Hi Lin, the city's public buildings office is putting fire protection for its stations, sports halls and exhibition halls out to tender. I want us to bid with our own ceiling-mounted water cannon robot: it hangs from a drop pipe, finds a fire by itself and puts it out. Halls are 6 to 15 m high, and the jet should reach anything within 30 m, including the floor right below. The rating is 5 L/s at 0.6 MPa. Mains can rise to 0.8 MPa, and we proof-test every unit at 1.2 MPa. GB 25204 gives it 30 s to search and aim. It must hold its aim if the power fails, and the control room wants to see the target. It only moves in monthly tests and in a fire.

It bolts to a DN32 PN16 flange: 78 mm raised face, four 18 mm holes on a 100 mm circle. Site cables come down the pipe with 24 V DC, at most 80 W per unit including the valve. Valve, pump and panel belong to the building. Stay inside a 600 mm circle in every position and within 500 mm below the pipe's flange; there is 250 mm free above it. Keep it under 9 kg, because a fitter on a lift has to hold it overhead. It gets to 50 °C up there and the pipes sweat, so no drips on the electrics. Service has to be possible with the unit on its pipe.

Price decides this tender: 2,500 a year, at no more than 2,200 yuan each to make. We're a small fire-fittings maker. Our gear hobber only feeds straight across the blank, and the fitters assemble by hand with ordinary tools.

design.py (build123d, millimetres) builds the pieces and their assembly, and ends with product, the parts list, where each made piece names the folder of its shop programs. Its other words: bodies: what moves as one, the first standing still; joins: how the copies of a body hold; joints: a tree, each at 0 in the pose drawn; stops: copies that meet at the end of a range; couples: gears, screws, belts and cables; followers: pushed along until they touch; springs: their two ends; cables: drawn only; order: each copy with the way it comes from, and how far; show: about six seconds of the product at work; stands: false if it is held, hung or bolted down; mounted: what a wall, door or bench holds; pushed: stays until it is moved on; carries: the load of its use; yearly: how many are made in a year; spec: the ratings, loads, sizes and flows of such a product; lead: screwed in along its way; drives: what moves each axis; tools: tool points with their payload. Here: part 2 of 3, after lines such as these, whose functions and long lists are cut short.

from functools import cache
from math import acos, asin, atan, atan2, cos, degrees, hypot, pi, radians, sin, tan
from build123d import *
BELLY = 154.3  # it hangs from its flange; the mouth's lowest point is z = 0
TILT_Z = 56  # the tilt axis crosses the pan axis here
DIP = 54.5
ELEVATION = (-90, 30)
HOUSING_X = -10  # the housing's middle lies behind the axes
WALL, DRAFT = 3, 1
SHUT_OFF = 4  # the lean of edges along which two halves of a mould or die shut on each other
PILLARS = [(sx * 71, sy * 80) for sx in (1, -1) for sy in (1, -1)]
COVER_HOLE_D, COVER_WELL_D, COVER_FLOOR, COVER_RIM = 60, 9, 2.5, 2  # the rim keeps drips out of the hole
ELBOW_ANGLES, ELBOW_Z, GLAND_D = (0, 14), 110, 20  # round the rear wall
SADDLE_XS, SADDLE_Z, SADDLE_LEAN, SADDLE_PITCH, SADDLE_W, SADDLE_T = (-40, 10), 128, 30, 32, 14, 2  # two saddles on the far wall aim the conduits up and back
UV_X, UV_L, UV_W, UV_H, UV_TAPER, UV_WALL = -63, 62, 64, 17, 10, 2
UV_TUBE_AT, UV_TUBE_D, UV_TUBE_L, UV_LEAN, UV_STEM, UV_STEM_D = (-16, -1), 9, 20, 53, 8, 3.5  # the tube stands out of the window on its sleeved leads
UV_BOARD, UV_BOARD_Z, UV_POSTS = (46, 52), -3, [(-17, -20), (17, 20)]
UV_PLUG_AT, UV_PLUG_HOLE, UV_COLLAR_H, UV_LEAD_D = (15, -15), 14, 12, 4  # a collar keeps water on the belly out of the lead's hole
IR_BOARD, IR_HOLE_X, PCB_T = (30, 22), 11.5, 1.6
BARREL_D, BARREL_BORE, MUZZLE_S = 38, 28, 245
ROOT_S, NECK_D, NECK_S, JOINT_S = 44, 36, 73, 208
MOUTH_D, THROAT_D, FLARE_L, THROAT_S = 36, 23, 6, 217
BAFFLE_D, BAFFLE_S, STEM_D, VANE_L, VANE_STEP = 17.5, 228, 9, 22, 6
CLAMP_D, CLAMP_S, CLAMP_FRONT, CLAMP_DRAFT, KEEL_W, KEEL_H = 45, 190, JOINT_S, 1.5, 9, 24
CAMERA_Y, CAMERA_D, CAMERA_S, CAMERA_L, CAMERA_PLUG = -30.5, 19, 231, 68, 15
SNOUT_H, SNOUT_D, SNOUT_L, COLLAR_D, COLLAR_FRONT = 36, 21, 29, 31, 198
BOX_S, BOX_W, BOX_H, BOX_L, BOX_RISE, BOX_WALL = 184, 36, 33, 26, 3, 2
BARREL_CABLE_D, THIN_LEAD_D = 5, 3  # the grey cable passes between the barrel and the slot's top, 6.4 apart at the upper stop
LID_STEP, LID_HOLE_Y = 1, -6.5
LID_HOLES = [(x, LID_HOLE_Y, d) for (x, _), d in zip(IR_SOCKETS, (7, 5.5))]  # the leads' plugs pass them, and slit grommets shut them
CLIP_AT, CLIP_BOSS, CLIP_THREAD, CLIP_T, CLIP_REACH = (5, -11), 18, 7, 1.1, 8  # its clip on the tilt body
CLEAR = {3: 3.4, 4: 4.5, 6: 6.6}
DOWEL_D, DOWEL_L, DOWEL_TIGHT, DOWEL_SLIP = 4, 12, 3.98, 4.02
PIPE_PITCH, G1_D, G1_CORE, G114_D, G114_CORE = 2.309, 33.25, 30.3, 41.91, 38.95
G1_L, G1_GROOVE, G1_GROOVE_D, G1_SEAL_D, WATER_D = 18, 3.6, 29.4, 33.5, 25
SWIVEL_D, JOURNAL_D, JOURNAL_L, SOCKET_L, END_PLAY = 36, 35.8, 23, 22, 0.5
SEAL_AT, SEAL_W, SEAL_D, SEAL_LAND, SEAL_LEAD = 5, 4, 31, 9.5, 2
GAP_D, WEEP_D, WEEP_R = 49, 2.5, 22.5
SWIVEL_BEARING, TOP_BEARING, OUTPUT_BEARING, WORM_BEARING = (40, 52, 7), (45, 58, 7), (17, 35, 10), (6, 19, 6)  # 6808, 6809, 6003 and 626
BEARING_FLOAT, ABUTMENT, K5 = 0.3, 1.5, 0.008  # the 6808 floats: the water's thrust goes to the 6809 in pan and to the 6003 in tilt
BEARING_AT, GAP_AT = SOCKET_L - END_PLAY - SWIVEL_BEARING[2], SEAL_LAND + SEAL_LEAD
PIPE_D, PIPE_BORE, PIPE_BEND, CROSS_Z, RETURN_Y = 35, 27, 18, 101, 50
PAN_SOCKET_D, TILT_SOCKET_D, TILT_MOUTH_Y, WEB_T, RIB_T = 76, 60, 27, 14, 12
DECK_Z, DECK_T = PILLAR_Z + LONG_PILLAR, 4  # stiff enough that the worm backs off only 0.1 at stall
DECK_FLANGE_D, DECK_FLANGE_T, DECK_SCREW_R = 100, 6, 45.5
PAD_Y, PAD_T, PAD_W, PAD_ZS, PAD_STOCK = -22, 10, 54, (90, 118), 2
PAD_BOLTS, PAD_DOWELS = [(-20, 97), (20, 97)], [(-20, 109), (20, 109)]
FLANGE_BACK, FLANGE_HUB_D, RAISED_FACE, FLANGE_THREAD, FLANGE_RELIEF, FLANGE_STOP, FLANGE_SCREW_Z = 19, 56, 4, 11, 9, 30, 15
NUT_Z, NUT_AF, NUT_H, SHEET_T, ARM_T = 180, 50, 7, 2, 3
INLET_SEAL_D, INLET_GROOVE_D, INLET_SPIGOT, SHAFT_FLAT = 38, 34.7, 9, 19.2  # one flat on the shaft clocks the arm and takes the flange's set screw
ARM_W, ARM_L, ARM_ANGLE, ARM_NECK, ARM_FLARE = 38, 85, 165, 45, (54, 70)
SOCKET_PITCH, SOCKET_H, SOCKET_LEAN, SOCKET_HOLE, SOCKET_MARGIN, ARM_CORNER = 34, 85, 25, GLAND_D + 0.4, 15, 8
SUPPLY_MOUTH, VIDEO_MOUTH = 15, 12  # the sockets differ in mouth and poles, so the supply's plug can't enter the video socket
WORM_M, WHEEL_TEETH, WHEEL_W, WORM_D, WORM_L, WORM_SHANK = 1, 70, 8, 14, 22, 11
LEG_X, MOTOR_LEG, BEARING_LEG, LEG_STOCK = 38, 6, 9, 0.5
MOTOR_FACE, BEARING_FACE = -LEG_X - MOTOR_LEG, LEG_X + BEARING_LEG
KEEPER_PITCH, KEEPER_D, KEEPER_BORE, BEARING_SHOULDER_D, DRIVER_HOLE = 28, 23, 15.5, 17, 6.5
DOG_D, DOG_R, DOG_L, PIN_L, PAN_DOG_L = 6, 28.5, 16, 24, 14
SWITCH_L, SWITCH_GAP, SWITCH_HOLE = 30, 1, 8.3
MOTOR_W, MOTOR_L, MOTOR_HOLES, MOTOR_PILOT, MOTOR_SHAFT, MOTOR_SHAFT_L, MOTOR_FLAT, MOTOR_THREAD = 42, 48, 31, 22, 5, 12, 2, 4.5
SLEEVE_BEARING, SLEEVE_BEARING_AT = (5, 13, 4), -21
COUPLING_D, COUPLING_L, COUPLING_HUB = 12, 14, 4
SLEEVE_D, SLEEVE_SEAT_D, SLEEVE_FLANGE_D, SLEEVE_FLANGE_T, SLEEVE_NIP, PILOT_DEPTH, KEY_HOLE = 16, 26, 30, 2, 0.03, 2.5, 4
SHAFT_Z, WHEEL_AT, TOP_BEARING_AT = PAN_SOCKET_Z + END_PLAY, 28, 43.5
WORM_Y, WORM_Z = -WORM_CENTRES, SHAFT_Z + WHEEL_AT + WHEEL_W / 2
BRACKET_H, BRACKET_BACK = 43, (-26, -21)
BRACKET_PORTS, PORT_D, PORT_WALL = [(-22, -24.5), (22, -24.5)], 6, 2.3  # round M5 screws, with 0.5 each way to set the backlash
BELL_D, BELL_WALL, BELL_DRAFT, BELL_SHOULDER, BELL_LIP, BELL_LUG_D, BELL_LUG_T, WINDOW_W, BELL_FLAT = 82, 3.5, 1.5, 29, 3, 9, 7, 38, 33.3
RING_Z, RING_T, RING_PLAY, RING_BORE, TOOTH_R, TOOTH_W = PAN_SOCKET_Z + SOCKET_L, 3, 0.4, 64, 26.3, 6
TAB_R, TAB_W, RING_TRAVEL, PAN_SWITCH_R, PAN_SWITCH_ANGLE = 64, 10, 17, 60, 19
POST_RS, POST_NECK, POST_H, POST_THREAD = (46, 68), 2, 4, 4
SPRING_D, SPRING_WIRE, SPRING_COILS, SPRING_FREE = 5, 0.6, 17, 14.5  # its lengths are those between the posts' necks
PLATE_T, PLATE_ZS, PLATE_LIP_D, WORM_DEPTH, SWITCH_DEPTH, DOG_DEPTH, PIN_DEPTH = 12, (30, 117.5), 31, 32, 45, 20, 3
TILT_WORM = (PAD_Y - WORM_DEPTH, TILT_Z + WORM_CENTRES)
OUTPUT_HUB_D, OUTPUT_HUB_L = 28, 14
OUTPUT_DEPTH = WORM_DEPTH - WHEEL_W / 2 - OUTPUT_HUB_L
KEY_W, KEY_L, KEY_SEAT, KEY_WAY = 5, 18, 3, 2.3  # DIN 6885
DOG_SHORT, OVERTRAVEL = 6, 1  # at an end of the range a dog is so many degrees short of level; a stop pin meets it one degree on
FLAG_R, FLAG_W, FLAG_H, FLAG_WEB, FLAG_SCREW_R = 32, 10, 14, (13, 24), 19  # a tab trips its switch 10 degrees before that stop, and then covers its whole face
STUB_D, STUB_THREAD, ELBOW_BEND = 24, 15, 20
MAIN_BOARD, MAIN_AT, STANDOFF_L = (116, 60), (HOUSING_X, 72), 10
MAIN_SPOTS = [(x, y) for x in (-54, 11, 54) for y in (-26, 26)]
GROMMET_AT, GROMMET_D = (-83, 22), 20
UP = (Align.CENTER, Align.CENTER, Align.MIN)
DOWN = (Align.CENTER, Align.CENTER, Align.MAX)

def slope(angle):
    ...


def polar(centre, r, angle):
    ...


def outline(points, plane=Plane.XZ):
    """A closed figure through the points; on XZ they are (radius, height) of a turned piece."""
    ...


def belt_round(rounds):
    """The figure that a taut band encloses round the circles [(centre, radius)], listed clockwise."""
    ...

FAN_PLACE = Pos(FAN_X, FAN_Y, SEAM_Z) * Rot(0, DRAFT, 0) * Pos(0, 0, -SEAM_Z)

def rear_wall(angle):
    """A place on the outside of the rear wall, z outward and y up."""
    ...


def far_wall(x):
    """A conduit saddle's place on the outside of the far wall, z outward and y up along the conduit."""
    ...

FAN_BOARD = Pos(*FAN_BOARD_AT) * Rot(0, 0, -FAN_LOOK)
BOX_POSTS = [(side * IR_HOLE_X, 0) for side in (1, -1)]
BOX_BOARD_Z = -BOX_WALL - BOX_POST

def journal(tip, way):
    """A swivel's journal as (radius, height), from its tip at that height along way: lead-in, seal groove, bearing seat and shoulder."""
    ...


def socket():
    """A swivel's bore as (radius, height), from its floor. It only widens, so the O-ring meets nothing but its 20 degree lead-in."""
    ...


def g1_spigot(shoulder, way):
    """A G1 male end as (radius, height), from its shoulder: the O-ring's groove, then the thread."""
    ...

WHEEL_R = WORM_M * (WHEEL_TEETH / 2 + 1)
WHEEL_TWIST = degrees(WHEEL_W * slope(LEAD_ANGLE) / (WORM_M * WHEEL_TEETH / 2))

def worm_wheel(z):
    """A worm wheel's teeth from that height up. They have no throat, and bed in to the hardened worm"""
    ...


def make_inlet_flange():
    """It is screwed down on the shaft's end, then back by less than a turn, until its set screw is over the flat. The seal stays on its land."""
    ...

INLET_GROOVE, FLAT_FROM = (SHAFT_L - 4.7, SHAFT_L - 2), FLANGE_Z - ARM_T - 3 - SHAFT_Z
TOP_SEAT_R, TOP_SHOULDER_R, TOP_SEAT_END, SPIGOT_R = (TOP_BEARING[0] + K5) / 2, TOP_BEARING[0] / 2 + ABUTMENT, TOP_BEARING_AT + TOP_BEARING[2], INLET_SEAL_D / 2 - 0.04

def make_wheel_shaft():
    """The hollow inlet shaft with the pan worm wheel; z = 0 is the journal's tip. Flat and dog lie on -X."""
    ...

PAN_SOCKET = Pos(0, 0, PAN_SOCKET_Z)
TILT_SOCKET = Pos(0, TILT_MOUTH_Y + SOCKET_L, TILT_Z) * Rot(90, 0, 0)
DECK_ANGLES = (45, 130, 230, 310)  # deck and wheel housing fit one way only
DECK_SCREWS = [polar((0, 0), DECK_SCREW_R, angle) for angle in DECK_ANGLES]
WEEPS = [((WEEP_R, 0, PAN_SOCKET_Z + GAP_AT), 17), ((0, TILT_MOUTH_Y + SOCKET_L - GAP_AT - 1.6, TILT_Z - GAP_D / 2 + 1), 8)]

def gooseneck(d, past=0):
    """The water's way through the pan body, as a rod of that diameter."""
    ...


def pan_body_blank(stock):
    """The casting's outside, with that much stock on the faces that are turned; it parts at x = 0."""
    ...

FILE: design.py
@cache
def make_pan_body():
    with BuildPart() as piece:
        add(pan_body_blank(0))
        add(gooseneck(PIPE_BORE), mode=Mode.SUBTRACT)
        with BuildPart(mode=Mode.PRIVATE) as swivel:
            revolve(outline(socket()), Axis.Z)
        add([swivel.part.moved(PAN_SOCKET), swivel.part.moved(TILT_SOCKET)], mode=Mode.SUBTRACT)
        for top, length in WEEPS:
            with Locations(top):
                Cylinder(WEEP_D / 2, length, align=DOWN, mode=Mode.SUBTRACT)
        with Locations([(x, y, DECK_Z) for x, y in DECK_SCREWS]):
            Cylinder(2, DECK_FLANGE_T + 3, align=DOWN, mode=Mode.SUBTRACT)
        with Locations(Plane.XZ.offset(-PAD_Y)):
            with Locations((0, sum(PAD_ZS) / 2 - 0.5)):
                Box(PAD_W + 2, PAD_ZS[1] - PAD_ZS[0] + 1, PAD_STOCK + 1, align=UP, mode=Mode.SUBTRACT)
            for spots, d in ((PAD_BOLTS, 6), (PAD_DOWELS, DOWEL_TIGHT)):
                with Locations(spots):
                    Cylinder(d / 2, PAD_T, align=DOWN, mode=Mode.SUBTRACT)
    return piece.part


JOURNAL_TIP = TILT_MOUTH_Y + SOCKET_L - END_PLAY
STUB_END = WORM_DEPTH + WHEEL_W / 2 - 0.5 - PAD_Y
STUB_R, STUB_SHOULDER_R = OUTPUT_BEARING[0] / 2 - 0.004, OUTPUT_BEARING[0] / 2 + 2.5
KEY_AT = OUTPUT_DEPTH + 1 + KEY_L / 2 - PAD_Y
STUB = [(STUB_SHOULDER_R, -PAD_Y - 2), (STUB_SHOULDER_R, -PAD_Y), (STUB_R, -PAD_Y), (STUB_R, STUB_END - 0.8), (STUB_R - 0.5, STUB_END)]
NECK = [(BARREL_D / 2, ROOT_S - 14), (BARREL_D / 2, ROOT_S - 1), (NECK_D / 2, ROOT_S), (NECK_D / 2, NECK_S)] + g1_spigot(NECK_S, 1)
COLLAR = (SWIVEL_BEARING[0] / 2 + 3, JOURNAL_TIP - JOURNAL_L - 3)


def elbow(d, to_tip, to_end):
    """The water's way through the tilt body, as a rod of that diameter."""
    with BuildPart() as body:
        with BuildLine():
            Line((0, to_tip), (0, ELBOW_BEND))
            RadiusArc((0, ELBOW_BEND), (ELBOW_BEND, 0), -ELBOW_BEND)
            Line((ELBOW_BEND, 0), (to_end, 0))
        with BuildSketch(Plane.XZ.offset(-to_tip)):
            Circle(d / 2)
        sweep()
    return body.part


def tilt_body_cast():
    """What stays as cast: the elbow, the roots of journal, neck and stub, and the boss of the cable clip."""
    with BuildPart() as body:
        add(elbow(NECK_D - 2, COLLAR[1] + 1, ROOT_S - 10))
        revolve(outline([(0, COLLAR[1] - 2), COLLAR, (COLLAR[0], COLLAR[1] + 3), (0, COLLAR[1] + 3)], Plane.XY), Axis.Y)
        revolve(outline([(ROOT_S - 19, 0), (ROOT_S - 19, NECK_D / 2 - 3), NECK[0][::-1], (NECK[0][1], 0)], Plane.XY), Axis.X)
        revolve(outline([(0, 6), (STUB_D / 2, 6), (STUB_D / 2, -STUB[0][1]), (0, -STUB[0][1])], Plane.XY), Axis.Y)
        with Locations(CLIP_AT):
            Cone(5.5, 4.5, CLIP_BOSS, align=UP)
    return body.part


@cache
def make_tilt_body():
    """Its axis is Y and the barrel lies along X."""
    with BuildPart() as piece:
        add(tilt_body_cast())
        revolve(outline([(0, JOURNAL_TIP)] + journal(JOURNAL_TIP, -1) + [(0, JOURNAL_TIP - JOURNAL_L)], Plane.XY), Axis.Y)
        revolve(outline([(r, -y) for r, y in [(0, STUB[0][1])] + STUB + [(0, STUB_END)]], Plane.XY), Axis.Y)
        revolve(outline([(s, r) for r, s in [(0, NECK[0][1])] + NECK + [(0, NECK_S + G1_L)]], Plane.XY), Axis.X)
        add(elbow(WATER_D, JOURNAL_TIP + 1, NECK_S + G1_L + 1), mode=Mode.SUBTRACT)
        with Locations(Pos(0, -STUB_END) * Rot(-90, 0, 0)):
            Cylinder(3, STUB_THREAD, align=UP, mode=Mode.SUBTRACT)
            Cylinder(2.5, STUB_THREAD + 2, align=UP, mode=Mode.SUBTRACT)
        with BuildSketch(Plane.XY.offset(OUTPUT_BEARING[0] / 2 - KEY_SEAT)):
            with Locations((0, -KEY_AT)):
                SlotOverall(KEY_L, KEY_W, rotation=90)
        extrude(amount=KEY_SEAT + 1, mode=Mode.SUBTRACT)
        with Locations((*CLIP_AT, CLIP_BOSS)):
            Cylinder(1.5, CLIP_THREAD, align=DOWN, mode=Mode.SUBTRACT)
            Cylinder(1.25, CLIP_THREAD + 1.5, align=DOWN, mode=Mode.SUBTRACT)
    return piece.part


BARREL_L = JOINT_S - NECK_S
G1_THREAD_L, G1_RELIEF = G1_L + 0.5, 3.5


def g1_port(end, way, depth):
    """A G1 female end as (radius, height), from the mouth: seal land, thread, relief, and a seat to that depth."""
    steps = [(G1_SEAL_D / 2 + 0.3, 0), (G1_SEAL_D / 2, 0.6), (G1_SEAL_D / 2, G1_GROOVE), (G1_D / 2, G1_GROOVE), (G1_D / 2, G1_THREAD_L), (G1_SEAL_D / 2, G1_THREAD_L),
             (G1_SEAL_D / 2, G1_THREAD_L + G1_RELIEF), (G1_CORE / 2, G1_THREAD_L + G1_RELIEF), (G1_CORE / 2, depth), (BARREL_BORE / 2, depth)]
    return [(r, end + way * t) for r, t in steps]


PORT_DEPTHS = (G1_L + 6, G1_L + VANE_L - VANE_STEP)


@cache
def make_barrel():
    """z = 0 is its root."""
    r = BARREL_D / 2
    with BuildPart() as piece:
        revolve(outline([(r - 0.6, 0), (r, 0.6), (r, BARREL_L - 0.3), (r - 0.3, BARREL_L)] + g1_port(BARREL_L, -1, PORT_DEPTHS[1]) + g1_port(0, 1, PORT_DEPTHS[0])[::-1]), Axis.Z)
    return piece.part


NOZZLE_L = MUZZLE_S - JOINT_S
NOZZLE_OUTSIDE = g1_spigot(0, -1)[::-1] + [(BARREL_D / 2 - 0.3, 0), (BARREL_D / 2, 0.3), (BARREL_D / 2, NOZZLE_L - 0.4), (BARREL_D / 2 - 0.4, NOZZLE_L)]
NOZZLE_INSIDE = [(MOUTH_D / 2, NOZZLE_L), (THROAT_D / 2, NOZZLE_L - FLARE_L), (THROAT_D / 2, THROAT_S - JOINT_S), (WATER_D / 2, 0), (WATER_D / 2, -G1_L)]


@cache
def make_nozzle():
    """z = 0 is its shoulder, which lies at the clamp's front face, so it unscrews with the clamp left tight."""
    with BuildPart() as piece:
        revolve(outline(NOZZLE_OUTSIDE + NOZZLE_INSIDE), Axis.Z)
    return piece.part


VANE_RING_D, VANE_STEP_D, VANE_T, VANE_DRAFT, TIE_HOLE = G1_CORE - 0.2, BARREL_BORE - 0.2, 1.6, 0.7, 4.2


def straightener_ways():
    """The four passages between the vanes."""
    with BuildPart() as body:
        with BuildSketch():
            Circle(WATER_D / 2 - VANE_L * slope(VANE_DRAFT))
            Circle(STEM_D / 2, mode=Mode.SUBTRACT)
            for turn in (0, 90):
                Rectangle(VANE_RING_D, VANE_T + 0.3, rotation=turn, mode=Mode.SUBTRACT)
        extrude(amount=VANE_L, taper=-VANE_DRAFT)
    return body.part


@cache
def make_straightener():
    """Its step enters the barrel's bore. Put in the wrong way round, it stands out and the nozzle doesn't go home."""
    with BuildPart() as piece:
        Cone(VANE_STEP_D / 2 - VANE_STEP * slope(VANE_DRAFT), VANE_STEP_D / 2, VANE_STEP, align=UP)
        with Locations((0, 0, VANE_STEP)):
            Cone(VANE_RING_D / 2 - (VANE_L - VANE_STEP) * slope(VANE_DRAFT), VANE_RING_D / 2, VANE_L - VANE_STEP, align=UP)
        add(straightener_ways(), mode=Mode.SUBTRACT)
        Cone(TIE_HOLE / 2, TIE_HOLE / 2 + VANE_L * slope(VANE_DRAFT), VANE_L, align=UP, mode=Mode.SUBTRACT)
    return piece.part


BAFFLE_L, BAFFLE_WELL = BAFFLE_S - JOINT_S + G1_L, (10, 4)
BAFFLE_OUTSIDE = [(STEM_D / 2 - 0.2, 0), (STEM_D / 2 - 0.2, BAFFLE_L - 19), (BAFFLE_D / 2, BAFFLE_L - 3), (BAFFLE_D / 2, BAFFLE_L - 0.4), (BAFFLE_D / 2 - 0.4, BAFFLE_L)]


@cache
def make_baffle():
    """The plug in the mouth: the jet leaves through the ring round it."""
    with BuildPart() as piece:
        revolve(outline(BAFFLE_OUTSIDE + [(TIE_HOLE / 2, BAFFLE_L), (TIE_HOLE / 2, 0)]), Axis.Z)
        with Locations((0, 0, BAFFLE_L)):
            Cylinder(BAFFLE_WELL[0] / 2, BAFFLE_WELL[1], align=DOWN, mode=Mode.SUBTRACT)
    return piece.part


# ---------------------------------------------------------------- worm, pan drive and deck

COUPLING_AT, SLEEVE_END = MOTOR_FACE + MOTOR_SHAFT_L - COUPLING_HUB, SLEEVE_BEARING_AT + SLEEVE_BEARING[2]
COUPLING_SCREWS = (COUPLING_HUB / 2, COUPLING_L - COUPLING_HUB / 2)  # on the motor's flat and on the worm's
WORM_START, WORM_SHOULDER, WORM_END = COUPLING_AT + COUPLING_L - COUPLING_HUB, BEARING_FACE - WORM_BEARING[2], BEARING_FACE + 9
WORM_ROOT, WORM_TIP = WORM_D / 2 - 1.25 * WORM_M, WORM_D / 2 + WORM_M
WORM_GAP = pi * WORM_M / 2 - 2.5 * WORM_M * slope(20)  # between the threads, at their root
WORM_SEAT_R = (SLEEVE_BEARING[0] + K5) / 2
WORM_OUTSIDE = [(WORM_SEAT_R - 0.3, WORM_START), (WORM_SEAT_R, WORM_START + 0.3), (WORM_SEAT_R, SLEEVE_END), (3.3, SLEEVE_END), (3.3, SLEEVE_END + 1),
                (WORM_SHANK / 2, SLEEVE_END + 3), (WORM_SHANK / 2, -WORM_L / 2), (WORM_TIP, 1.5 - WORM_L / 2), (WORM_TIP, WORM_L / 2 - 1.5),
                (WORM_SHANK / 2, WORM_L / 2), (WORM_SHANK / 2, WORM_SHOULDER - 4), (4.2, WORM_SHOULDER - 2), (4.2, WORM_SHOULDER), (WORM_BEARING[0] / 2, WORM_SHOULDER),
                (WORM_BEARING[0] / 2, WORM_END - 0.7), (WORM_BEARING[0] / 2 - 0.7, WORM_END)]


@cache
def make_worm():
    """One start, right-handed; z = 0 is the middle of the mesh."""
    lead, flank = pi * WORM_M, (WORM_TIP + 0.2 - WORM_ROOT) * slope(20)
    with BuildPart(mode=Mode.PRIVATE) as turn:
        gap = outline([(WORM_ROOT, -WORM_GAP / 2), (WORM_TIP + 0.2, -WORM_GAP / 2 - flank), (WORM_TIP + 0.2, WORM_GAP / 2 + flank), (WORM_ROOT, WORM_GAP / 2)])
        sweep(gap, Edge.make_helix(lead, lead, WORM_D / 2), is_frenet=True)
    with BuildPart() as piece:
        revolve(outline([(0, WORM_START)] + WORM_OUTSIDE + [(0, WORM_END)]), Axis.Z, revolution_arc=360)
        for k in range(-5, 5):
            add(turn.part.moved(Rot(0, 0, 90) * Pos(0, 0, (k + 0.25) * lead)), mode=Mode.SUBTRACT)
        with Locations((MOTOR_FLAT, 0, WORM_START)):
            Box(1, MOTOR_SHAFT, COUPLING_HUB, align=(Align.MIN, Align.CENTER, Align.MIN), mode=Mode.SUBTRACT)
    return piece.part


SLEEVE_SEAT_R, PILOT_R = SLEEVE_SEAT_D / 2 - 0.015, MOTOR_PILOT / 2 + 0.02
SLEEVE_OUTSIDE = [(SLEEVE_D / 2 - 0.5, SLEEVE_END), (SLEEVE_D / 2, SLEEVE_END - 0.5), (SLEEVE_D / 2, -LEG_X), (SLEEVE_SEAT_R - 0.3, -LEG_X), (SLEEVE_SEAT_R, -LEG_X - 0.3),
                  (SLEEVE_SEAT_R, MOTOR_FACE + SLEEVE_FLANGE_T), (SLEEVE_FLANGE_D / 2, MOTOR_FACE + SLEEVE_FLANGE_T), (SLEEVE_FLANGE_D / 2, MOTOR_FACE)]
KEY_HOLE_AT = COUPLING_AT + COUPLING_SCREWS[0]


@cache
def make_bearing_sleeve():
    """It centres the worm's bearing and the stepper, whose face clamps its flange in the leg; z = 0 is the middle of the mesh. The cross hole passes the coupling's key."""
    bore = [(PILOT_R, MOTOR_FACE), (PILOT_R, MOTOR_FACE + PILOT_DEPTH), (SLEEVE_BEARING[1] / 2, MOTOR_FACE + PILOT_DEPTH), (SLEEVE_BEARING[1] / 2, SLEEVE_END)]
    with BuildPart() as piece:
        revolve(outline(SLEEVE_OUTSIDE + bore), Axis.Z)
        with Locations(Pos(0, 0, KEY_HOLE_AT) * Rot(0, 90, 0)):
            Cylinder(KEY_HOLE / 2, SLEEVE_D + 2, mode=Mode.SUBTRACT)
    return piece.part


LEG_ENDS = (MOTOR_FACE - LEG_STOCK, BEARING_FACE + LEG_STOCK)  # as extruded
BRACKET_SECTION = [(LEG_ENDS[0], MOTOR_W / 2), (-LEG_X, MOTOR_W / 2), (-LEG_X, BRACKET_BACK[1]), (LEG_X, BRACKET_BACK[1]), (LEG_X, 12.5), (LEG_ENDS[1], 12.5),
                   (LEG_ENDS[1], BRACKET_BACK[0]), (LEG_ENDS[0], BRACKET_BACK[0])]
KEEPER_SPOTS = [(0, side * KEEPER_PITCH / 2) for side in (1, -1)]
DRIVER_SPOTS = [(-MOTOR_HOLES / 2, side * MOTOR_HOLES / 2) for side in (1, -1)]  # for the key that reaches the motor's screws
MOTOR_SPOTS = [(a * MOTOR_HOLES / 2, b * MOTOR_HOLES / 2) for a in (1, -1) for b in (1, -1)]


def bracket_section():
    with BuildSketch() as figure:
        add(outline(BRACKET_SECTION, Plane.XY))
        with Locations(BRACKET_PORTS):
            Circle(PORT_D / 2 + PORT_WALL)
        fillet([v for v in figure.vertices() if all(abs(v.Y - y) > 0.1 for _, y in BRACKET_PORTS)], 0.8)
        with Locations(BRACKET_PORTS):
            Circle(PORT_D / 2, mode=Mode.SUBTRACT)
    return figure.sketch


def worm_seats(driver_spots):
    """What is cut from two legs: their outer faces, and the seats of sleeve, motor, bearing and keeper; the worm's axis is X."""
    with BuildPart() as body:
        for face, side in ((MOTOR_FACE, DOWN), (BEARING_FACE, UP)):
            with Locations(Plane.YZ.offset(face)):
                Box(4 * MOTOR_W, 4 * MOTOR_W, 2 * LEG_STOCK, align=side)
        with Locations(Plane.YZ.offset(MOTOR_FACE)):
            Cylinder(SLEEVE_FLANGE_D / 2 + 0.25, SLEEVE_FLANGE_T - SLEEVE_NIP, align=UP)
        with Locations(Plane.YZ.offset(-LEG_X)):
            Cylinder(SLEEVE_SEAT_D / 2, MOTOR_LEG, align=DOWN)
            with Locations(MOTOR_SPOTS):
                Cylinder(CLEAR[3] / 2, MOTOR_LEG, align=DOWN)
        with Locations(Plane.YZ.offset(BEARING_FACE)):
            Cylinder(WORM_BEARING[1] / 2, WORM_BEARING[2], align=DOWN)
            Cylinder(BEARING_SHOULDER_D / 2, BEARING_LEG, align=DOWN)
            with Locations(KEEPER_SPOTS):
                Cylinder(1.5, BEARING_LEG, align=DOWN)
            with Locations(driver_spots):
                Cylinder(DRIVER_HOLE / 2, BEARING_LEG, align=DOWN)
    return body.part


@cache
def make_worm_bracket():
    """The worm's axis is X."""
    floor = DECK_Z + DECK_T - WORM_Z
    with BuildPart() as piece:
        extrude(bracket_section().moved(Pos(0, 0, floor)), amount=BRACKET_H, dir=(0, 0, 1))
        add(worm_seats(DRIVER_SPOTS), mode=Mode.SUBTRACT)
    return piece.part


def keeper_figure():
    with BuildSketch() as figure:
        add(belt_round([((0, 0), KEEPER_D / 2), (KEEPER_SPOTS[0], 4.5), ((0, 0), KEEPER_D / 2), (KEEPER_SPOTS[1], 4.5)]))
        Circle(KEEPER_BORE / 2, mode=Mode.SUBTRACT)
        with Locations(KEEPER_SPOTS):
            Circle(CLEAR[3] / 2, mode=Mode.SUBTRACT)
    return figure.sketch


@cache
def make_bearing_keeper():
    with BuildPart() as piece:
        extrude(keeper_figure(), amount=SHEET_T, dir=(0, 0, 1))
    return piece.part


DECK_PILLARS = [(x + HOUSING_X, y) for x, y in PILLARS]
BRACKET_NUTS = [(x, y + WORM_Y) for x, y in BRACKET_PORTS]
PAN_SWITCH_SPOTS = [polar((0, 0), PAN_SWITCH_R, ARM_ANGLE + way * PAN_SWITCH_ANGLE) for way in (1, -1)]
DECK_STANDOFFS = [(MAIN_AT[0] + x, MAIN_AT[1] + y) for x, y in MAIN_SPOTS]
POST_SPOT, POST_STANDOFF_L = polar((0, 0), POST_RS[1], ARM_ANGLE), RING_Z + RING_T - DECK_Z
DECK_OUTLINE = [(-88, -87), (68, -87), (68, -72), (53, -62), (53, 62), (68, 72), (68, 87), (49, 103), (-69, 103), (-88, 87), (-88, 72), (-72, 62), (-72, 39), (-98, 35), (-98, 9), (-72, 5),
                (-72, -62), (-88, -72)]
DECK_WINDOW = (84, 34)


def deck_figure():
    with BuildSketch() as figure:
        add(outline(DECK_OUTLINE, Plane.XY))
        fillet(figure.vertices(), 6)
        Circle(PAN_SOCKET_D / 2 + 0.15, mode=Mode.SUBTRACT)
        with Locations(MAIN_AT):
            RectangleRounded(*DECK_WINDOW, 6, mode=Mode.SUBTRACT)
        for spots, d in ((DECK_SCREWS + DECK_PILLARS, CLEAR[4]), (BRACKET_NUTS, 6.4), (PAN_SWITCH_SPOTS, SWITCH_HOLE), (DECK_STANDOFFS + [POST_SPOT], 4.2), ([GROMMET_AT], GROMMET_D)):
            with Locations(spots):
                Circle(d / 2, mode=Mode.SUBTRACT)
    return figure.sketch


@cache
def make_deck():
    with BuildPart() as piece:
        extrude(deck_figure(), amount=DECK_T, dir=(0, 0, 1))
    return piece.part


def ring_figure():
    with BuildSketch() as figure:
        Circle(PAN_SOCKET_D / 2 - RING_PLAY / 2)
        RectangleRounded(TAB_R, TAB_W, 1.5, align=(Align.MIN, Align.CENTER))
        Circle(RING_BORE / 2, mode=Mode.SUBTRACT)
        with Locations((TOOTH_R, 0)):
            Rectangle(RING_BORE / 2 + 1 - TOOTH_R, TOOTH_W, align=(Align.MIN, Align.CENTER))
    return figure.sketch


@cache
def make_stop_ring():
    """Its tooth, which the dog meets, and its tab lie on +X."""
    with BuildPart() as piece:
        extrude(ring_figure(), amount=RING_T, dir=(0, 0, 1))
        with Locations((POST_RS[0], 0)):
            Cylinder(1.5, RING_T, align=UP, mode=Mode.SUBTRACT)
    return piece.part


SPRING_L = POST_RS[1] - POST_RS[0] - POST_NECK


@cache
def make_centring_spring():
    with BuildPart() as piece:
        Cylinder(SPRING_D / 2, SPRING_L, align=UP)
        Cylinder(SPRING_D / 2 - SPRING_WIRE, SPRING_L, align=UP, mode=Mode.SUBTRACT)
    return piece.part


BELL_Z = DECK_Z + DECK_T
BELL_PILOT, BELL_SEAT = RING_Z + RING_T + RING_PLAY - BELL_Z, SHAFT_Z + TOP_SEAT_END - BELL_Z
BELL_H, BELL_NECK = BELL_SEAT + BELL_LIP, BELL_SEAT - TOP_BEARING[2] - 1
BELL_ROOM_R, BELL_SEAT_R, BELL_LIP_R = WHEEL_R + 0.8, TOP_BEARING[1] / 2, TOP_BEARING[1] / 2 - ABUTMENT
BELL_BORES = [(PAN_SOCKET_D / 2 + 0.5, 0), (PAN_SOCKET_D / 2 + 0.02, 0.5), (PAN_SOCKET_D / 2 + 0.02, BELL_PILOT), (BELL_SEAT_R + 1, BELL_PILOT), (BELL_SEAT_R + 1, BELL_NECK - 1),
              (BELL_SEAT_R, BELL_NECK), (BELL_SEAT_R, BELL_SEAT), (BELL_LIP_R - 1, BELL_SEAT)]


def bell_outside(stock):
    """The wheel housing as cast, with that much stock under its foot."""
    r, boss_r = BELL_D / 2, BELL_SEAT_R + BELL_WALL
    with BuildPart() as body:
        revolve(outline([(0, -stock), (r + stock * slope(DRAFT), -stock), (r - BELL_SHOULDER * slope(DRAFT), BELL_SHOULDER), (boss_r + 0.2, BELL_SHOULDER + 6), (boss_r, BELL_H), (0, BELL_H)]), Axis.Z)
        with BuildSketch(Plane.XY.offset(BELL_LUG_T)):  # the flat that clears the worm's bearing sleeve
            with Locations((0, -BELL_FLAT)):
                Rectangle(BELL_D, r, align=(Align.CENTER, Align.MAX))
        extrude(amount=BELL_H, taper=-DRAFT, mode=Mode.SUBTRACT)
        with BuildSketch(Plane.XY.offset(BELL_LUG_T)):
            for angle in DECK_ANGLES:
                with Locations(polar((0, 0), DECK_SCREW_R - BELL_LUG_D / 2, angle)):
                    SlotCenterToCenter(BELL_LUG_D, BELL_LUG_D - 0.4, rotation=angle)
        extrude(amount=BELL_LUG_T + stock, dir=(0, 0, -1), taper=-BELL_DRAFT)
    return body.part


def bell_room(stock):
    """Its inside as cast, with the notch whose ends stop the ring's tab, and the worm's window."""
    eaves, seat = BELL_SHOULDER - 2, BELL_SEAT_R - 0.4
    side = [Rot(0, 0, RING_TRAVEL) * Pos(r, TAB_W / 2) for r in (RING_BORE / 2, BELL_D / 2 + 5)]
    with BuildPart() as body:
        revolve(outline([(0, -stock), (BELL_ROOM_R + (eaves + stock) * slope(BELL_DRAFT), -stock), (BELL_ROOM_R, eaves), (seat, BELL_NECK), (seat - 0.4, BELL_SEAT - 0.5),
                         (BELL_LIP_R, BELL_SEAT - 0.5), (BELL_LIP_R - 0.2, BELL_H), (0, BELL_H)]), Axis.Z)
        with BuildSketch(Plane.XY.offset(BELL_PILOT).rotated((0, 0, ARM_ANGLE))):
            Polygon(*[(p.position.X, -p.position.Y) for p in side], *[(p.position.X, p.position.Y) for p in side[::-1]], align=None)
        extrude(amount=BELL_PILOT + stock, dir=(0, 0, -1), taper=-SHUT_OFF)
        with BuildSketch(Plane.XY.offset(WORM_Z + WORM_TIP + 1 - BELL_Z)):
            with Locations((0, WORM_Y)):
                Rectangle(WINDOW_W, WINDOW_W / 2 + 3)
        extrude(amount=WORM_Z + WORM_TIP + 1 - BELL_Z + stock, dir=(0, 0, -1), taper=-SHUT_OFF)
    return body.part


@cache
def make_wheel_housing():
    """The head hangs by its lip on the upper pan bearing; z = 0 is its foot. It keeps the grease round the wheel."""
    with BuildPart() as piece:
        add(bell_outside(0))
        add(bell_room(0), mode=Mode.SUBTRACT)
        revolve(outline([(0, 0)] + BELL_BORES + [(0, BELL_SEAT)]), Axis.Z, mode=Mode.SUBTRACT)
        with Locations(DECK_SCREWS):
            Cylinder(CLEAR[4] / 2, BELL_LUG_T, align=UP, mode=Mode.SUBTRACT)
    return piece.part


def angle_of(foot, height, width, t):
    """A bent strip: the foot lies on z = 0 toward -X, the upright leg's outer face is x = 0."""
    with BuildPart() as body:
        with BuildSketch(Plane.XZ) as figure:
            Polygon((-foot, 0), (0, 0), (0, height), (-t, height), (-t, t), (-foot, t), align=None)
            fillet([v for v in figure.vertices() if hypot(v.X, v.Y) < 0.01], 2 * t)
            fillet([v for v in figure.vertices() if hypot(v.X + t, v.Y - t) < 0.01], t)
        extrude(amount=width / 2, both=True)
    return body.part


ARM_END_W, ARM_RING_D = SOCKET_PITCH + 32, COVER_HOLE_D + 10  # the ring roofs the cover's rim


def arm_figure(end):
    """The connector arm in plan, out to x = end."""
    with BuildSketch() as figure:
        Rectangle(end, ARM_W, align=(Align.MIN, Align.CENTER))
        Circle(ARM_RING_D / 2)
        fillet([v for v in figure.vertices() if 0 < v.X < ARM_RING_D / 2], 4)
        Circle(G114_D / 2 + 0.25, mode=Mode.SUBTRACT)
        with Locations((-SHAFT_FLAT - 0.2, 0)):
            Rectangle(3, G114_D / 2, align=(Align.MAX, Align.CENTER))
    return figure.sketch


def arm_head_figure():
    """The wider top of its upright leg, with the sockets' holes; x is the height."""
    side = [(ARM_NECK, -ARM_W / 2), (ARM_FLARE[0], -ARM_W / 2), (ARM_FLARE[1], -ARM_END_W / 2), (SOCKET_H + SOCKET_MARGIN, -ARM_END_W / 2)]
    with BuildSketch() as figure:
        add(outline(side + [(x, -y) for x, y in side[::-1]], Plane.XY))
        fillet([v for v in figure.vertices() if v.X > ARM_NECK + 1], ARM_CORNER)
        with Locations([(SOCKET_H, way * SOCKET_PITCH / 2) for way in (1, -1)]):
            Circle(SOCKET_HOLE / 2, mode=Mode.SUBTRACT)
    return figure.sketch


@cache
def make_connector_arm():
    with BuildPart() as piece:
        extrude(arm_figure(ARM_L - 7), amount=ARM_T, dir=(0, 0, 1))
        with Locations((ARM_L, 0)):
            add(angle_of(7, ARM_NECK, ARM_W, ARM_T))
        extrude(arm_head_figure().moved(Pos(ARM_L, 0) * Rot(0, -90, 0)), amount=ARM_T, dir=(-1, 0, 0))
    return piece.part

# ---------------------------------------------------------------- tilt drive

PLATE_SECTION = [(LEG_ENDS[0], PAD_Y), (LEG_ENDS[0], TILT_WORM[0] - MOTOR_W / 2), (-LEG_X, TILT_WORM[0] - MOTOR_W / 2), (-LEG_X, PAD_Y - PLATE_T), (LEG_X, PAD_Y - PLATE_T),
                 (LEG_X, TILT_WORM[0] - MOTOR_W / 2), (LEG_ENDS[1], TILT_WORM[0] - MOTOR_W / 2), (LEG_ENDS[1], PAD_Y)]
PIN_ANGLE = 2 * degrees(asin(DOG_D / 2 / DOG_R)) + OVERTRAVEL - DOG_SHORT
STOP_PINS = [polar((0, TILT_Z), DOG_R, angle) for angle in (PIN_ANGLE, 180 - PIN_ANGLE)]
TILT_SWITCH_AT = (PAD_Y - SWITCH_DEPTH, TILT_Z)
PLATE_SEAT_D = OUTPUT_BEARING[1] - 0.016  # N7


def plate_section():
    with BuildSketch() as figure:
        add(outline(PLATE_SECTION, Plane.XY))
        fillet(figure.vertices(), 0.8)
    return figure.sketch


@cache
def make_gear_plate():
    """A channel in the head's coordinates: its back lies on the pan body's pad, and its legs carry the worm and the two switches."""
    with BuildPart() as piece:
        extrude(plate_section().moved(Pos(0, 0, PLATE_ZS[0])), amount=PLATE_ZS[1] - PLATE_ZS[0], dir=(0, 0, 1))
        add(worm_seats(MOTOR_SPOTS).moved(Pos(0, *TILT_WORM)), mode=Mode.SUBTRACT)
        with Locations(Plane.XZ.offset(-PAD_Y)):
            for spots, d, depth in (([(0, TILT_Z)], PLATE_SEAT_D, OUTPUT_BEARING[2]), ([(0, TILT_Z)], PLATE_LIP_D, PLATE_T), (PAD_BOLTS, CLEAR[6], PLATE_T), (PAD_DOWELS, DOWEL_SLIP, PLATE_T),
                                    (STOP_PINS, DOG_D - 0.02, PLATE_T)):
                with Locations(spots):
                    Cylinder(d / 2, depth, align=UP, mode=Mode.SUBTRACT)
        with Locations(Pos(0, *TILT_SWITCH_AT) * Rot(0, 90, 0)):
            Cylinder(4, 2 * BEARING_FACE, mode=Mode.SUBTRACT)
    return piece.part


# One tab of the flag faces the front switch at full elevation, the other the rear switch with the barrel straight down.
FLAG_ANGLES = (270 - ELEVATION[1], 90 - ELEVATION[0])
FLAG_SCREWS = [polar((0, 0), FLAG_SCREW_R, angle) for angle in FLAG_ANGLES]
TILT_DOGS = [polar((0, 0), DOG_R, angle - way * DOG_SHORT) for angle, way in zip(FLAG_ANGLES, (1, -1))]
OUTPUT_L, OUTPUT_BORE = OUTPUT_HUB_L + WHEEL_W, OUTPUT_BEARING[0] + 0.02


@cache
def make_output_gear():
    """The tilt worm wheel. Its keyway lies on +X, a quarter turn ahead of the barrel."""
    with BuildPart() as piece:
        add(worm_wheel(OUTPUT_HUB_L))
        Cylinder(OUTPUT_HUB_D / 2, OUTPUT_HUB_L, align=UP)
        Cylinder(OUTPUT_BORE / 2, OUTPUT_L, align=UP, mode=Mode.SUBTRACT)
        chamfer([e for e in piece.edges().filter_by(GeomType.CIRCLE) if e.radius < OUTPUT_BORE / 2 + 1], 0.5)
        Box(OUTPUT_BEARING[0] / 2 + KEY_WAY, KEY_W + 0.02, OUTPUT_L, align=(Align.MIN, Align.CENTER, Align.MIN), mode=Mode.SUBTRACT)
        with Locations(TILT_DOGS):
            Cylinder(DOG_D / 2 - 0.01, OUTPUT_L, align=UP, mode=Mode.SUBTRACT)
        with Locations(FLAG_SCREWS):
            Cylinder(1.5, OUTPUT_L, align=UP, mode=Mode.SUBTRACT)
    return piece.part


def flag_figure(end):
    """The switch flag in plan, both arms out to the radius end."""
    arm = [(FLAG_WEB[0], -2), (FLAG_WEB[0], FLAG_W / 2), (end, FLAG_W / 2), (end, -FLAG_W / 2), (FLAG_WEB[1], -FLAG_W / 2)]
    upper, lower = [[polar(polar((0, 0), r, angle), way * aside, angle + 90) for r, aside in arm] for angle, way in zip(FLAG_ANGLES, (1, -1))]
    with BuildSketch() as figure:
        add(outline(lower + upper[::-1], Plane.XY))
        fillet([v for v in figure.vertices() if hypot(v.X, v.Y) < FLAG_WEB[1] + 1], 2)
        with Locations(FLAG_SCREWS):
            Circle(CLEAR[3] / 2, mode=Mode.SUBTRACT)
    return figure.sketch


@cache
def make_switch_flag():
    """It lies on the output gear's face, about the same axis."""
    foot = 2 * SHEET_T + 1
    with BuildPart() as piece:
        extrude(flag_figure(FLAG_R - foot), amount=SHEET_T, dir=(0, 0, 1))
        with Locations([Rot(0, 0, angle) * Pos(FLAG_R, 0) for angle in FLAG_ANGLES]):
            add(angle_of(foot, FLAG_H, FLAG_W, SHEET_T))
    return piece.part


SPACER_D, SPACER_BORE, SPACER_L = 2 * STUB_SHOULDER_R, OUTPUT_BEARING[0] + 0.1, OUTPUT_DEPTH - OUTPUT_BEARING[2]


@cache
def make_spacer():
    with BuildPart() as piece:
        Cylinder(SPACER_D / 2, SPACER_L, align=UP)
        Cylinder(SPACER_BORE / 2, SPACER_L, align=UP, mode=Mode.SUBTRACT)
    return piece.part


# ---------------------------------------------------------------- boards

BOARD_CORNER = 1.5


def board(size, holes, d):
    with BuildPart() as piece:
        with BuildSketch():
            RectangleRounded(*size, BOARD_CORNER)
            with Locations(holes):
                Circle(d / 2, mode=Mode.SUBTRACT)
        extrude(amount=PCB_T)
    return piece.part


@cache
def make_main_board():
    return board(MAIN_BOARD, MAIN_SPOTS, 3.2)


@cache
def make_ir_board():
    return board(IR_BOARD, BOX_POSTS, 2.4)


@cache
def make_uv_board():
    """Its parts face the window, so it lies turned over about X."""
    return board(UV_BOARD, [(x, -y) for x, y in UV_POSTS], 2.4)


# ---------------------------------------------------------------- bought parts

@cache
def screw(kind, d, length):
    """ISO 4762, 7380, 10642, 4026 or a tapping screw; the head bears on z = 0 and the shank points down."""
    tip = [(0, -length), (0.38 * d, -length), (d / 2, 0.12 * d - length)]
    head = {"cap": [(d / 2, 0), ({3: 2.75, 4: 3.5, 6: 5}.get(d), 0), ({3: 2.75, 4: 3.5, 6: 5}.get(d), 0.9 * d), (0.78 * d, d), (0, d)],
            "button": [(d / 2, 0), (0.95 * d, 0), (0.95 * d, 0.08 * d), (0.75 * d, 0.34 * d), (0.39 * d, 0.55 * d), (0, 0.55 * d)],
            "sunk": [(d / 2, -0.62 * d), (1.12 * d, 0), (0, 0)], "set": [(d / 2, 0), (0, 0)],
            "tapping": [(d / 2, 0), (0.95 * d, 0), (0.95 * d, 0.45 * d), (0.63 * d, 0.83 * d), (0, 0.83 * d)]}[kind]
    if kind == "tapping":
        tip = [(0, -length), (0.1 * d, -length), (d / 2, 0.8 * d - length)]
    with BuildPart() as piece:
        revolve(outline(tip + head), Axis.Z)
        top = head[-1][1]
        if kind == "tapping":
            with Locations((0, 0, top)):
                for turn in (0, 90):
                    Box(d, 0.25 * d, d, rotation=(0, 0, turn), mode=Mode.SUBTRACT)
        else:
            with BuildSketch(Plane.XY.offset(top)):
                RegularPolygon({"cap": 0.39, "set": 0.25}.get(kind, 0.31) * d, 6, major_radius=False)
            extrude(amount=-(0.5 if kind == "cap" else 0.33) * d, mode=Mode.SUBTRACT)
    return piece.part


@cache
def nut(d, across, height):
    with BuildPart() as piece:
        with BuildSketch():
            RegularPolygon(across / 2, 6, major_radius=False)
            Circle(d / 2, mode=Mode.SUBTRACT)
        extrude(amount=height)
    return piece.part


@cache
def turned(*points):
    with BuildPart() as piece:
        revolve(outline(points), Axis.Z)
    return piece.part


def ring(bore, d, height):
    return turned((bore / 2, 0), (d / 2, 0), (d / 2, height), (bore / 2, height))


def clinch_nut(d, shank, body):
    return turned((d / 2, -0.9), (shank / 2, -0.9), (shank / 2, 0), (body / 2, 0), (body / 2, 2), (d / 2, 2))


def dowel(d, length):
    return turned((0, 0), (0.4 * d, 0), (d / 2, 0.1 * d), (d / 2, length - 0.1 * d), (0.4 * d, length), (0, length))


@cache
def o_ring(bore, cord):
    with BuildPart() as piece:
        Torus((bore + cord) / 2, cord / 2)
    return piece.part


def bearing_rings(size):
    """Inner and outer ring."""
    bore, d, width = size
    split, land, middle = bore / 2 + 0.16 * (d - bore), d / 2 - 0.13 * (d - bore), width / 2
    floor = split - min(0.6, 0.15 * (width - 2))
    race = [(split, middle - 1.5), (floor, middle - 0.9), (floor, middle + 0.9), (split, middle + 1.5)]
    return (turned((bore / 2, 0), (split, 0), *race, (split, width), (bore / 2, width)),
            turned((split + 0.05, 0.3), (land, 0.3), (land, 0), (d / 2, 0), (d / 2, width), (land, width), (land, width - 0.3), (split + 0.05, width - 0.3), *[(r + 0.05, z) for r, z in race[::-1]]))


@cache
def key():
    with BuildPart() as piece:
        with BuildSketch():
            SlotOverall(KEY_L, KEY_W, rotation=90)
        extrude(amount=KEY_W)
    return piece.part


@cache
def pillar(length):
    """A hexagon spacer, M4 male below and female above."""
    with BuildPart() as piece:
        add(nut(1, 7, length))
        Cylinder(2, length - 12, align=UP)
        Cylinder(2, 8, align=DOWN)
        with Locations((0, 0, length)):
            Cylinder(2, 12, align=DOWN, mode=Mode.SUBTRACT)
    return piece.part


@cache
def stepper():
    """NEMA 17: its face is z = 0, its socket stands on +Y."""
    with BuildPart() as piece:
        with BuildSketch() as figure:
            Rectangle(MOTOR_W, MOTOR_W)
            chamfer(figure.vertices(), 4)
        extrude(amount=-MOTOR_L)
        Cylinder(MOTOR_PILOT / 2, 2, align=UP)
        with Locations((0, MOTOR_W / 2 + 2.5, 5 - MOTOR_L)):
            Box(16, 5, 8)
        with Locations((0, 0, 2)):
            Cylinder(MOTOR_SHAFT / 2 + 0.03, MOTOR_L - 2, align=DOWN, mode=Mode.SUBTRACT)
        with Locations((0, 0, -8)):
            Cylinder(11.2, 24.2, align=DOWN, mode=Mode.SUBTRACT)
        with Locations(MOTOR_SPOTS):
            Cylinder(1.5, MOTOR_THREAD, align=DOWN, mode=Mode.SUBTRACT)
    return piece.part


@cache
def stepper_rotor():
    with BuildPart() as piece:
        with Locations((0, 0, MOTOR_SHAFT_L)):
            Cylinder(MOTOR_SHAFT / 2, MOTOR_SHAFT_L + MOTOR_L - 4.5, align=DOWN)
        with Locations((0, 0, -8.1)):
            Cylinder(11, 24, align=DOWN)
        with Locations((MOTOR_FLAT + 1, 0, MOTOR_SHAFT_L)):
            Box(2, MOTOR_SHAFT, MOTOR_SHAFT_L - 4, align=DOWN, mode=Mode.SUBTRACT)
    return piece.part


@cache
def coupling():
    """An Oldham coupling; z = 0 is its motor end."""
    with BuildPart() as piece:
        Cylinder(COUPLING_D / 2 - 0.3, COUPLING_L, align=UP)
        with Locations([(0, 0, z) for z in COUPLING_SCREWS]):
            Cylinder(COUPLING_D / 2, COUPLING_HUB)
            Cylinder(MOTOR_SHAFT / 2 + 0.01, COUPLING_HUB + 0.4, mode=Mode.SUBTRACT)
            Cylinder(1.5, COUPLING_D, rotation=(0, 90, 0), align=UP, mode=Mode.SUBTRACT)
    return piece.part


@cache
def spring_post():
    """Its hexagon bears on z = 0; the spring's hook lies round its neck."""
    r = POST_NECK / 2
    with BuildPart() as piece:
        add(turned((0, -POST_THREAD), (1.5, -POST_THREAD), (1.5, 0), (r, 0), (r, POST_H + 2.5), (2, POST_H + 2.5), (2, POST_H + 3.5), (0, POST_H + 3.5)))
        add(nut(1, 5, POST_H - 2.6))
    return piece.part


def grommet(bore, d, wall, lip):
    """It sits in a hole d, in a wall from z = 0 up."""
    r = d / 2
    return turned((bore / 2, -lip), (r - 0.3, -lip), (r + 0.7, 0), (r, 0), (r, wall), (r + lip, wall), (r + lip, wall + lip), (bore / 2, wall + lip))


def lead_plug():
    """A slit rubber stopper round a lead; its flange bears on z = 0."""
    r = UV_PLUG_HOLE / 2
    return turned((UV_LEAD_D / 2, -5), (r - 0.4, -5), (r + 0.6, -3.5), (r + 0.6, 0), (r + 2, 0), (r + 2, 1.5), (UV_LEAD_D / 2, 1.5))


@cache
def cable_clip():
    """Its screw's hole is the Z axis; the cable runs along X."""
    r = BARREL_CABLE_D / 2 + CLIP_T
    with BuildPart() as piece:
        with BuildSketch(Plane.YZ):
            with Locations((CLIP_REACH, 0)):
                Rectangle(CLIP_REACH + 4, 2 * CLIP_T, align=(Align.MAX, Align.MIN))
            with Locations((CLIP_REACH, r)):
                Circle(r)
                Circle(BARREL_CABLE_D / 2, mode=Mode.SUBTRACT)
        extrude(amount=4, both=True)
        Cylinder(CLEAR[3] / 2, 2 * CLIP_T, align=UP, mode=Mode.SUBTRACT)
    return piece.part


def limit_switch():
    """Inductive, M8 x 1; it senses at z = 0 and its lead leaves at the top."""
    return turned((0, 0), (3.4, 0), (4, 0.6), (4, SWITCH_L - 3), (3, SWITCH_L - 3), (3, SWITCH_L), (0, SWITCH_L))


@cache
def camera():
    """A bullet camera; z = 0 is its lens, which looks along +Z."""
    r = CAMERA_D / 2
    return turned((0, -CAMERA_L), (r, -CAMERA_L), (r, -9), (r - 0.3, -8.7), (r, -8.4), (r, -0.6), (r - 0.6, 0), (r - 1.5, 0), (r - 2, -0.8), (0, -0.8))


@cache
def camera_plug():
    with BuildPart() as piece:
        with BuildSketch():
            Circle(8)
            with PolarLocations(8.2, 20):
                Circle(0.7, mode=Mode.SUBTRACT)
        extrude(amount=3 - CAMERA_PLUG)
        Cone(4.5, 7, CAMERA_PLUG, align=DOWN)
    return piece.part


ELBOW_OUT, ELBOW_DROP, GLAND_THREAD, CONDUIT_D = 20, 32, 11, 20


def angled_sleeve():
    """A fitting's body: its flange bears on z = 0, and the conduit leaves toward -Y."""
    with BuildPart() as body:
        Cylinder(GLAND_D / 2, GLAND_THREAD, align=DOWN)
        add(nut(1, 25, 4))
        Cylinder(12, ELBOW_OUT, align=UP)
        with Locations(Pos(0, 0, ELBOW_OUT) * Rot(90, 0, 0)):
            Sphere(12.5)
            Cylinder(12, ELBOW_DROP - 14, align=UP)
            with Locations((0, 0, ELBOW_DROP)):
                Cylinder(13.5, 16, align=DOWN)
            Cylinder(7, ELBOW_DROP, align=UP, mode=Mode.SUBTRACT)
    return body.part


@cache
def conduit_elbow():
    with BuildPart() as piece:
        add(angled_sleeve())
        with Locations((0, 0, ELBOW_OUT + 7.5)):
            Cylinder(7.2, ELBOW_OUT + 7.5 + GLAND_THREAD, align=DOWN, mode=Mode.SUBTRACT)
    return piece.part


@cache
def conduit_plug(mouth):
    """A panel socket: the site's plug enters the keyed mouth on -Z."""
    with BuildPart() as piece:
        add(angled_sleeve())
        with BuildSketch(Plane.XY.offset(-GLAND_THREAD)):
            Circle(mouth / 2)
            with Locations((mouth / 2, 0)):
                Rectangle(3, 2, mode=Mode.SUBTRACT)
        extrude(amount=GLAND_THREAD - 1, mode=Mode.SUBTRACT)
    return piece.part


@cache
def conduit_saddle():
    """Its ears lie on z = 0; the conduit runs along Y."""
    with BuildPart() as piece:
        with BuildSketch(Plane.XZ):
            Rectangle(SADDLE_PITCH + 8, 2 * SADDLE_T)
            SlotCenterToCenter(CONDUIT_D, CONDUIT_D + 2 * SADDLE_T, rotation=90)
            SlotCenterToCenter(CONDUIT_D, CONDUIT_D, rotation=90, mode=Mode.SUBTRACT)
        extrude(amount=SADDLE_W / 2, both=True)
        split(bisect_by=Plane.XY)
        with Locations([(side * SADDLE_PITCH / 2, 0) for side in (1, -1)]):
            Cylinder(CLEAR[3] / 2, SADDLE_T, align=UP, mode=Mode.SUBTRACT)
    return piece.part


UV_PARTS_Z = UV_BOARD_Z - PCB_T


@cache
def uv_tube():
    """Its sleeved leads stand on the board at z = 0, and are bent toward -Y in the window."""
    knee = Pos(0, 0, UV_H + UV_PARTS_Z - 0.5) * Rot(UV_LEAN, 0, 0)
    with BuildPart(mode=Mode.PRIVATE) as bulb:
        Cylinder(UV_TUBE_D / 2, UV_TUBE_L, align=UP)
        fillet(bulb.edges().filter_by(GeomType.CIRCLE), UV_TUBE_D / 2 - 1)
    with BuildPart() as piece:
        Cylinder(UV_STEM_D / 2, knee.position.Z, align=UP)
        with Locations(knee):
            Sphere(UV_STEM_D / 2 + 0.1)
            Cylinder(UV_STEM_D / 2, UV_STEM + 2, align=UP)
        add(bulb.part.moved(knee * Pos(0, 0, UV_STEM)))
    return piece.part


@cache
def lamp():
    """A 3 mm LED on a spacer, its tip in the UV box's eye; z = 0 is the board."""
    spacer = UV_H + UV_PARTS_Z - 6
    with BuildPart() as piece:
        Cylinder(2, spacer, align=UP)
        Cylinder(1.5, spacer + 5.3, align=UP)
        fillet(piece.edges().group_by(Axis.Z)[-1], 1.4)
    return piece.part


# ---------------------------------------------------------------- places

HEAD = Pos(0, 0, BELLY)
HOUSING = HEAD * Pos(HOUSING_X, 0, 0)
TILT = HEAD * Pos(0, 0, TILT_Z) * Rot(0, DIP, 0)
AIM = (cos(radians(DIP)), 0, -sin(radians(DIP)))
BARREL = HEAD * Plane((0, 0, TILT_Z), x_dir=(0, 1, 0), z_dir=AIM).location
LOCATOR = BARREL * Pos(0, SNOUT_H, BOX_S)
CLIP = TILT * Pos(*CLIP_AT, CLIP_BOSS)
CLAMP = BARREL * Pos(0, 0, CLAMP_S)
FAN = HOUSING * FAN_PLACE * Plane.XZ.location
UV = HOUSING * Pos(UV_X, 0, 0)
SHAFT = HEAD * Pos(0, 0, SHAFT_Z) * Rot(0, 0, ARM_ANGLE)
RING = HEAD * Pos(0, 0, RING_Z) * Rot(0, 0, ARM_ANGLE)
POSTS = [RING * Pos(r, 0, RING_T) for r in POST_RS]
SPRING = POSTS[0] * Pos(POST_NECK / 2, 0, POST_H) * Rot(0, 90, 0)
ARM = HEAD * Pos(0, 0, NUT_Z + NUT_H) * Rot(0, 0, ARM_ANGLE)
PLUGS = [ARM * Pos(ARM_L, side * SOCKET_PITCH / 2, SOCKET_H) * Plane.YZ.location * Rot(0, 0, 180 + SOCKET_LEAN) for side in (1, -1)]
ELBOWS = [HOUSING * rear_wall(angle) for angle in ELBOW_ANGLES]
SADDLES = [HOUSING * far_wall(x) for x in SADDLE_XS]
FLANGE_SCREW = ARM * Pos(-SHAFT_FLAT - 8, 0, ARM_T + FLANGE_SCREW_Z) * Rot(0, -90, 0)
JOURNALS = [SHAFT, HEAD * TILT_SOCKET * Pos(0, 0, END_PLAY)]
DECK = HEAD * Pos(0, 0, DECK_Z)
MAIN = DECK * Pos(*MAIN_AT, STANDOFF_L)
GEARS = HEAD * Plane.XZ.offset(-PAD_Y).location
FLIP = Rot(180, 0, 0)
PAN_SWITCHES = [HEAD * Pos(x, y, RING_Z - SWITCH_GAP) * FLIP for x, y in PAN_SWITCH_SPOTS]
TILT_SWITCH_X = FLAG_R + SWITCH_GAP
TILT_SWITCHES = [HEAD * Pos(side * TILT_SWITCH_X, *TILT_SWITCH_AT) * Rot(0, side * 90, 0) for side in (1, -1)]
OUTPUT_TURN = 90 - DIP
OUTPUT = GEARS * Pos(0, TILT_Z) * Rot(0, 0, OUTPUT_TURN)
DRIVES = [HEAD * Pos(0, y, z) * Plane.YZ.location for y, z in ((WORM_Y, WORM_Z), TILT_WORM)]
WORMS = [drive * Rot(0, 0, start - WHEEL_TEETH * way * (turn + WHEEL_TWIST / 2)) for drive, start, way, turn in zip(DRIVES, (180, 90), (1, -1), (ARM_ANGLE, OUTPUT_TURN))]
MOTORS = [drive * Pos(0, 0, MOTOR_FACE) * Rot(0, 0, -90) for drive in DRIVES]
FAN_IR = FAN * FAN_BOARD * Plane((-PCB_T, 0, 0), x_dir=(0, 0, -1), z_dir=(1, 0, 0)).location
BOX_IR = LOCATOR * Pos(0, 0, BOX_BOARD_Z - PCB_T)
LID_GROMMETS = [LOCATOR * Pos(x, y, LID_STEP - BOX_L) * FLIP for x, y, _ in LID_HOLES]

if __name__ == "__main__":
    gland_nut = nut(GLAND_D, 25, 5)
    assembly = Compound(children=[
        ARM * Pos(0, 0, ARM_T) * make_inlet_flange(),  # Inlet flange-1
        FLANGE_SCREW * screw("set", 5, 8),  # Flange screw-1
        SHAFT * make_wheel_shaft(),  # Wheel shaft-1
        SHAFT * Pos(0, 0, sum(INLET_GROOVE) / 2) * o_ring(34.5, 2),  # Inlet seal-1
        HEAD * Pos(0, 0, NUT_Z) * nut(G114_D, NUT_AF, NUT_H),  # Lock nut-1
        ARM * make_connector_arm(),  # Connector arm-1
        PLUGS[0] * conduit_plug(SUPPLY_MOUTH),  # Harness plug-1
        PLUGS[1] * conduit_plug(VIDEO_MOUTH),  # Video plug-1
        *[place * Pos(0, 0, -ARM_T - 5) * gland_nut for place in PLUGS],  # Gland nut
        SHAFT * Pos(-DOG_R, 0, WHEEL_AT + WHEEL_W - PAN_DOG_L) * dowel(DOG_D, PAN_DOG_L),  # Pan dog-1

        HEAD * make_pan_body(),  # Pan body-1
        *[place * Pos(0, 0, SEAL_AT) * o_ring(SEAL_D, 3) for place in JOURNALS],  # Swivel seal
        *[place * Pos(0, 0, BEARING_AT) * bearing_rings(SWIVEL_BEARING)[0] for place in JOURNALS],  # Swivel bearing inner
        *[place * Pos(0, 0, BEARING_AT) * bearing_rings(SWIVEL_BEARING)[1] for place in JOURNALS],  # Swivel bearing outer
        SHAFT * Pos(0, 0, TOP_BEARING_AT) * bearing_rings(TOP_BEARING)[0],  # Top bearing inner-1
        SHAFT * Pos(0, 0, TOP_BEARING_AT) * bearing_rings(TOP_BEARING)[1],  # Top bearing outer-1
        RING * make_stop_ring(),  # Stop ring-1
        *[place * spring_post() for place in POSTS],  # Spring post
        SPRING * make_centring_spring(),  # Centring spring-1
        DECK * Pos(*POST_SPOT) * ring(3, 4.2, POST_STANDOFF_L),  # Post standoff-1
        DECK * Pos(0, 0, DECK_T) * make_wheel_housing(),  # Wheel housing-1
        DECK * make_deck(),  # Deck-1
        *[DECK * Pos(x, y, DECK_T + BELL_LUG_T) * screw("cap", 4, 18) for x, y in DECK_SCREWS],  # Deck screw
        *[DECK * Pos(x, y) * FLIP * clinch_nut(5, 6.4, 8.7) for x, y in BRACKET_NUTS],  # Bracket nut
        *[DECK * Pos(x, y) * ring(3, 4.2, STANDOFF_L) for x, y in DECK_STANDOFFS],  # Standoff
        DECK * Pos(*GROMMET_AT) * grommet(GROMMET_D - 4, GROMMET_D, DECK_T, 1.5),  # Grommet-1
        MAIN * make_main_board(),  # Main board-1
        *[MAIN * Pos(x, y, PCB_T) * screw("cap", 3, 8) for x, y in MAIN_SPOTS],  # Short screw
        *[place * limit_switch() for place in PAN_SWITCHES + TILT_SWITCHES],  # Limit switch
        *[DECK * Pos(x, y, z) * nut(8, 13, 4) for z in (DECK_T, -4) for x, y in PAN_SWITCH_SPOTS],  # Switch nut
        *[place * Pos(0, 0, LEG_X + leg - TILT_SWITCH_X) * nut(8, 13, 4) for place, leg in zip(TILT_SWITCHES, (BEARING_LEG, MOTOR_LEG))],  # Switch nut

        HEAD * Pos(0, WORM_Y, WORM_Z) * make_worm_bracket(),  # Worm bracket-1
        *[DECK * Pos(x, y, DECK_T + BRACKET_H) * screw("button", 5, 50) for x, y in BRACKET_NUTS],  # Bracket screw
        *[place * stepper() for place in MOTORS],  # Stepper
        *[place * Pos(0, 0, MOTOR_FACE) * stepper_rotor() for place in WORMS],  # Stepper rotor
        *[place * Pos(x, y, -LEG_X) * screw("cap", 3, 10) for place in DRIVES for x, y in MOTOR_SPOTS],  # Motor screw
        *[place * make_worm() for place in WORMS],  # Worm
        *[place * Pos(0, 0, COUPLING_AT) * coupling() for place in WORMS],  # Coupling
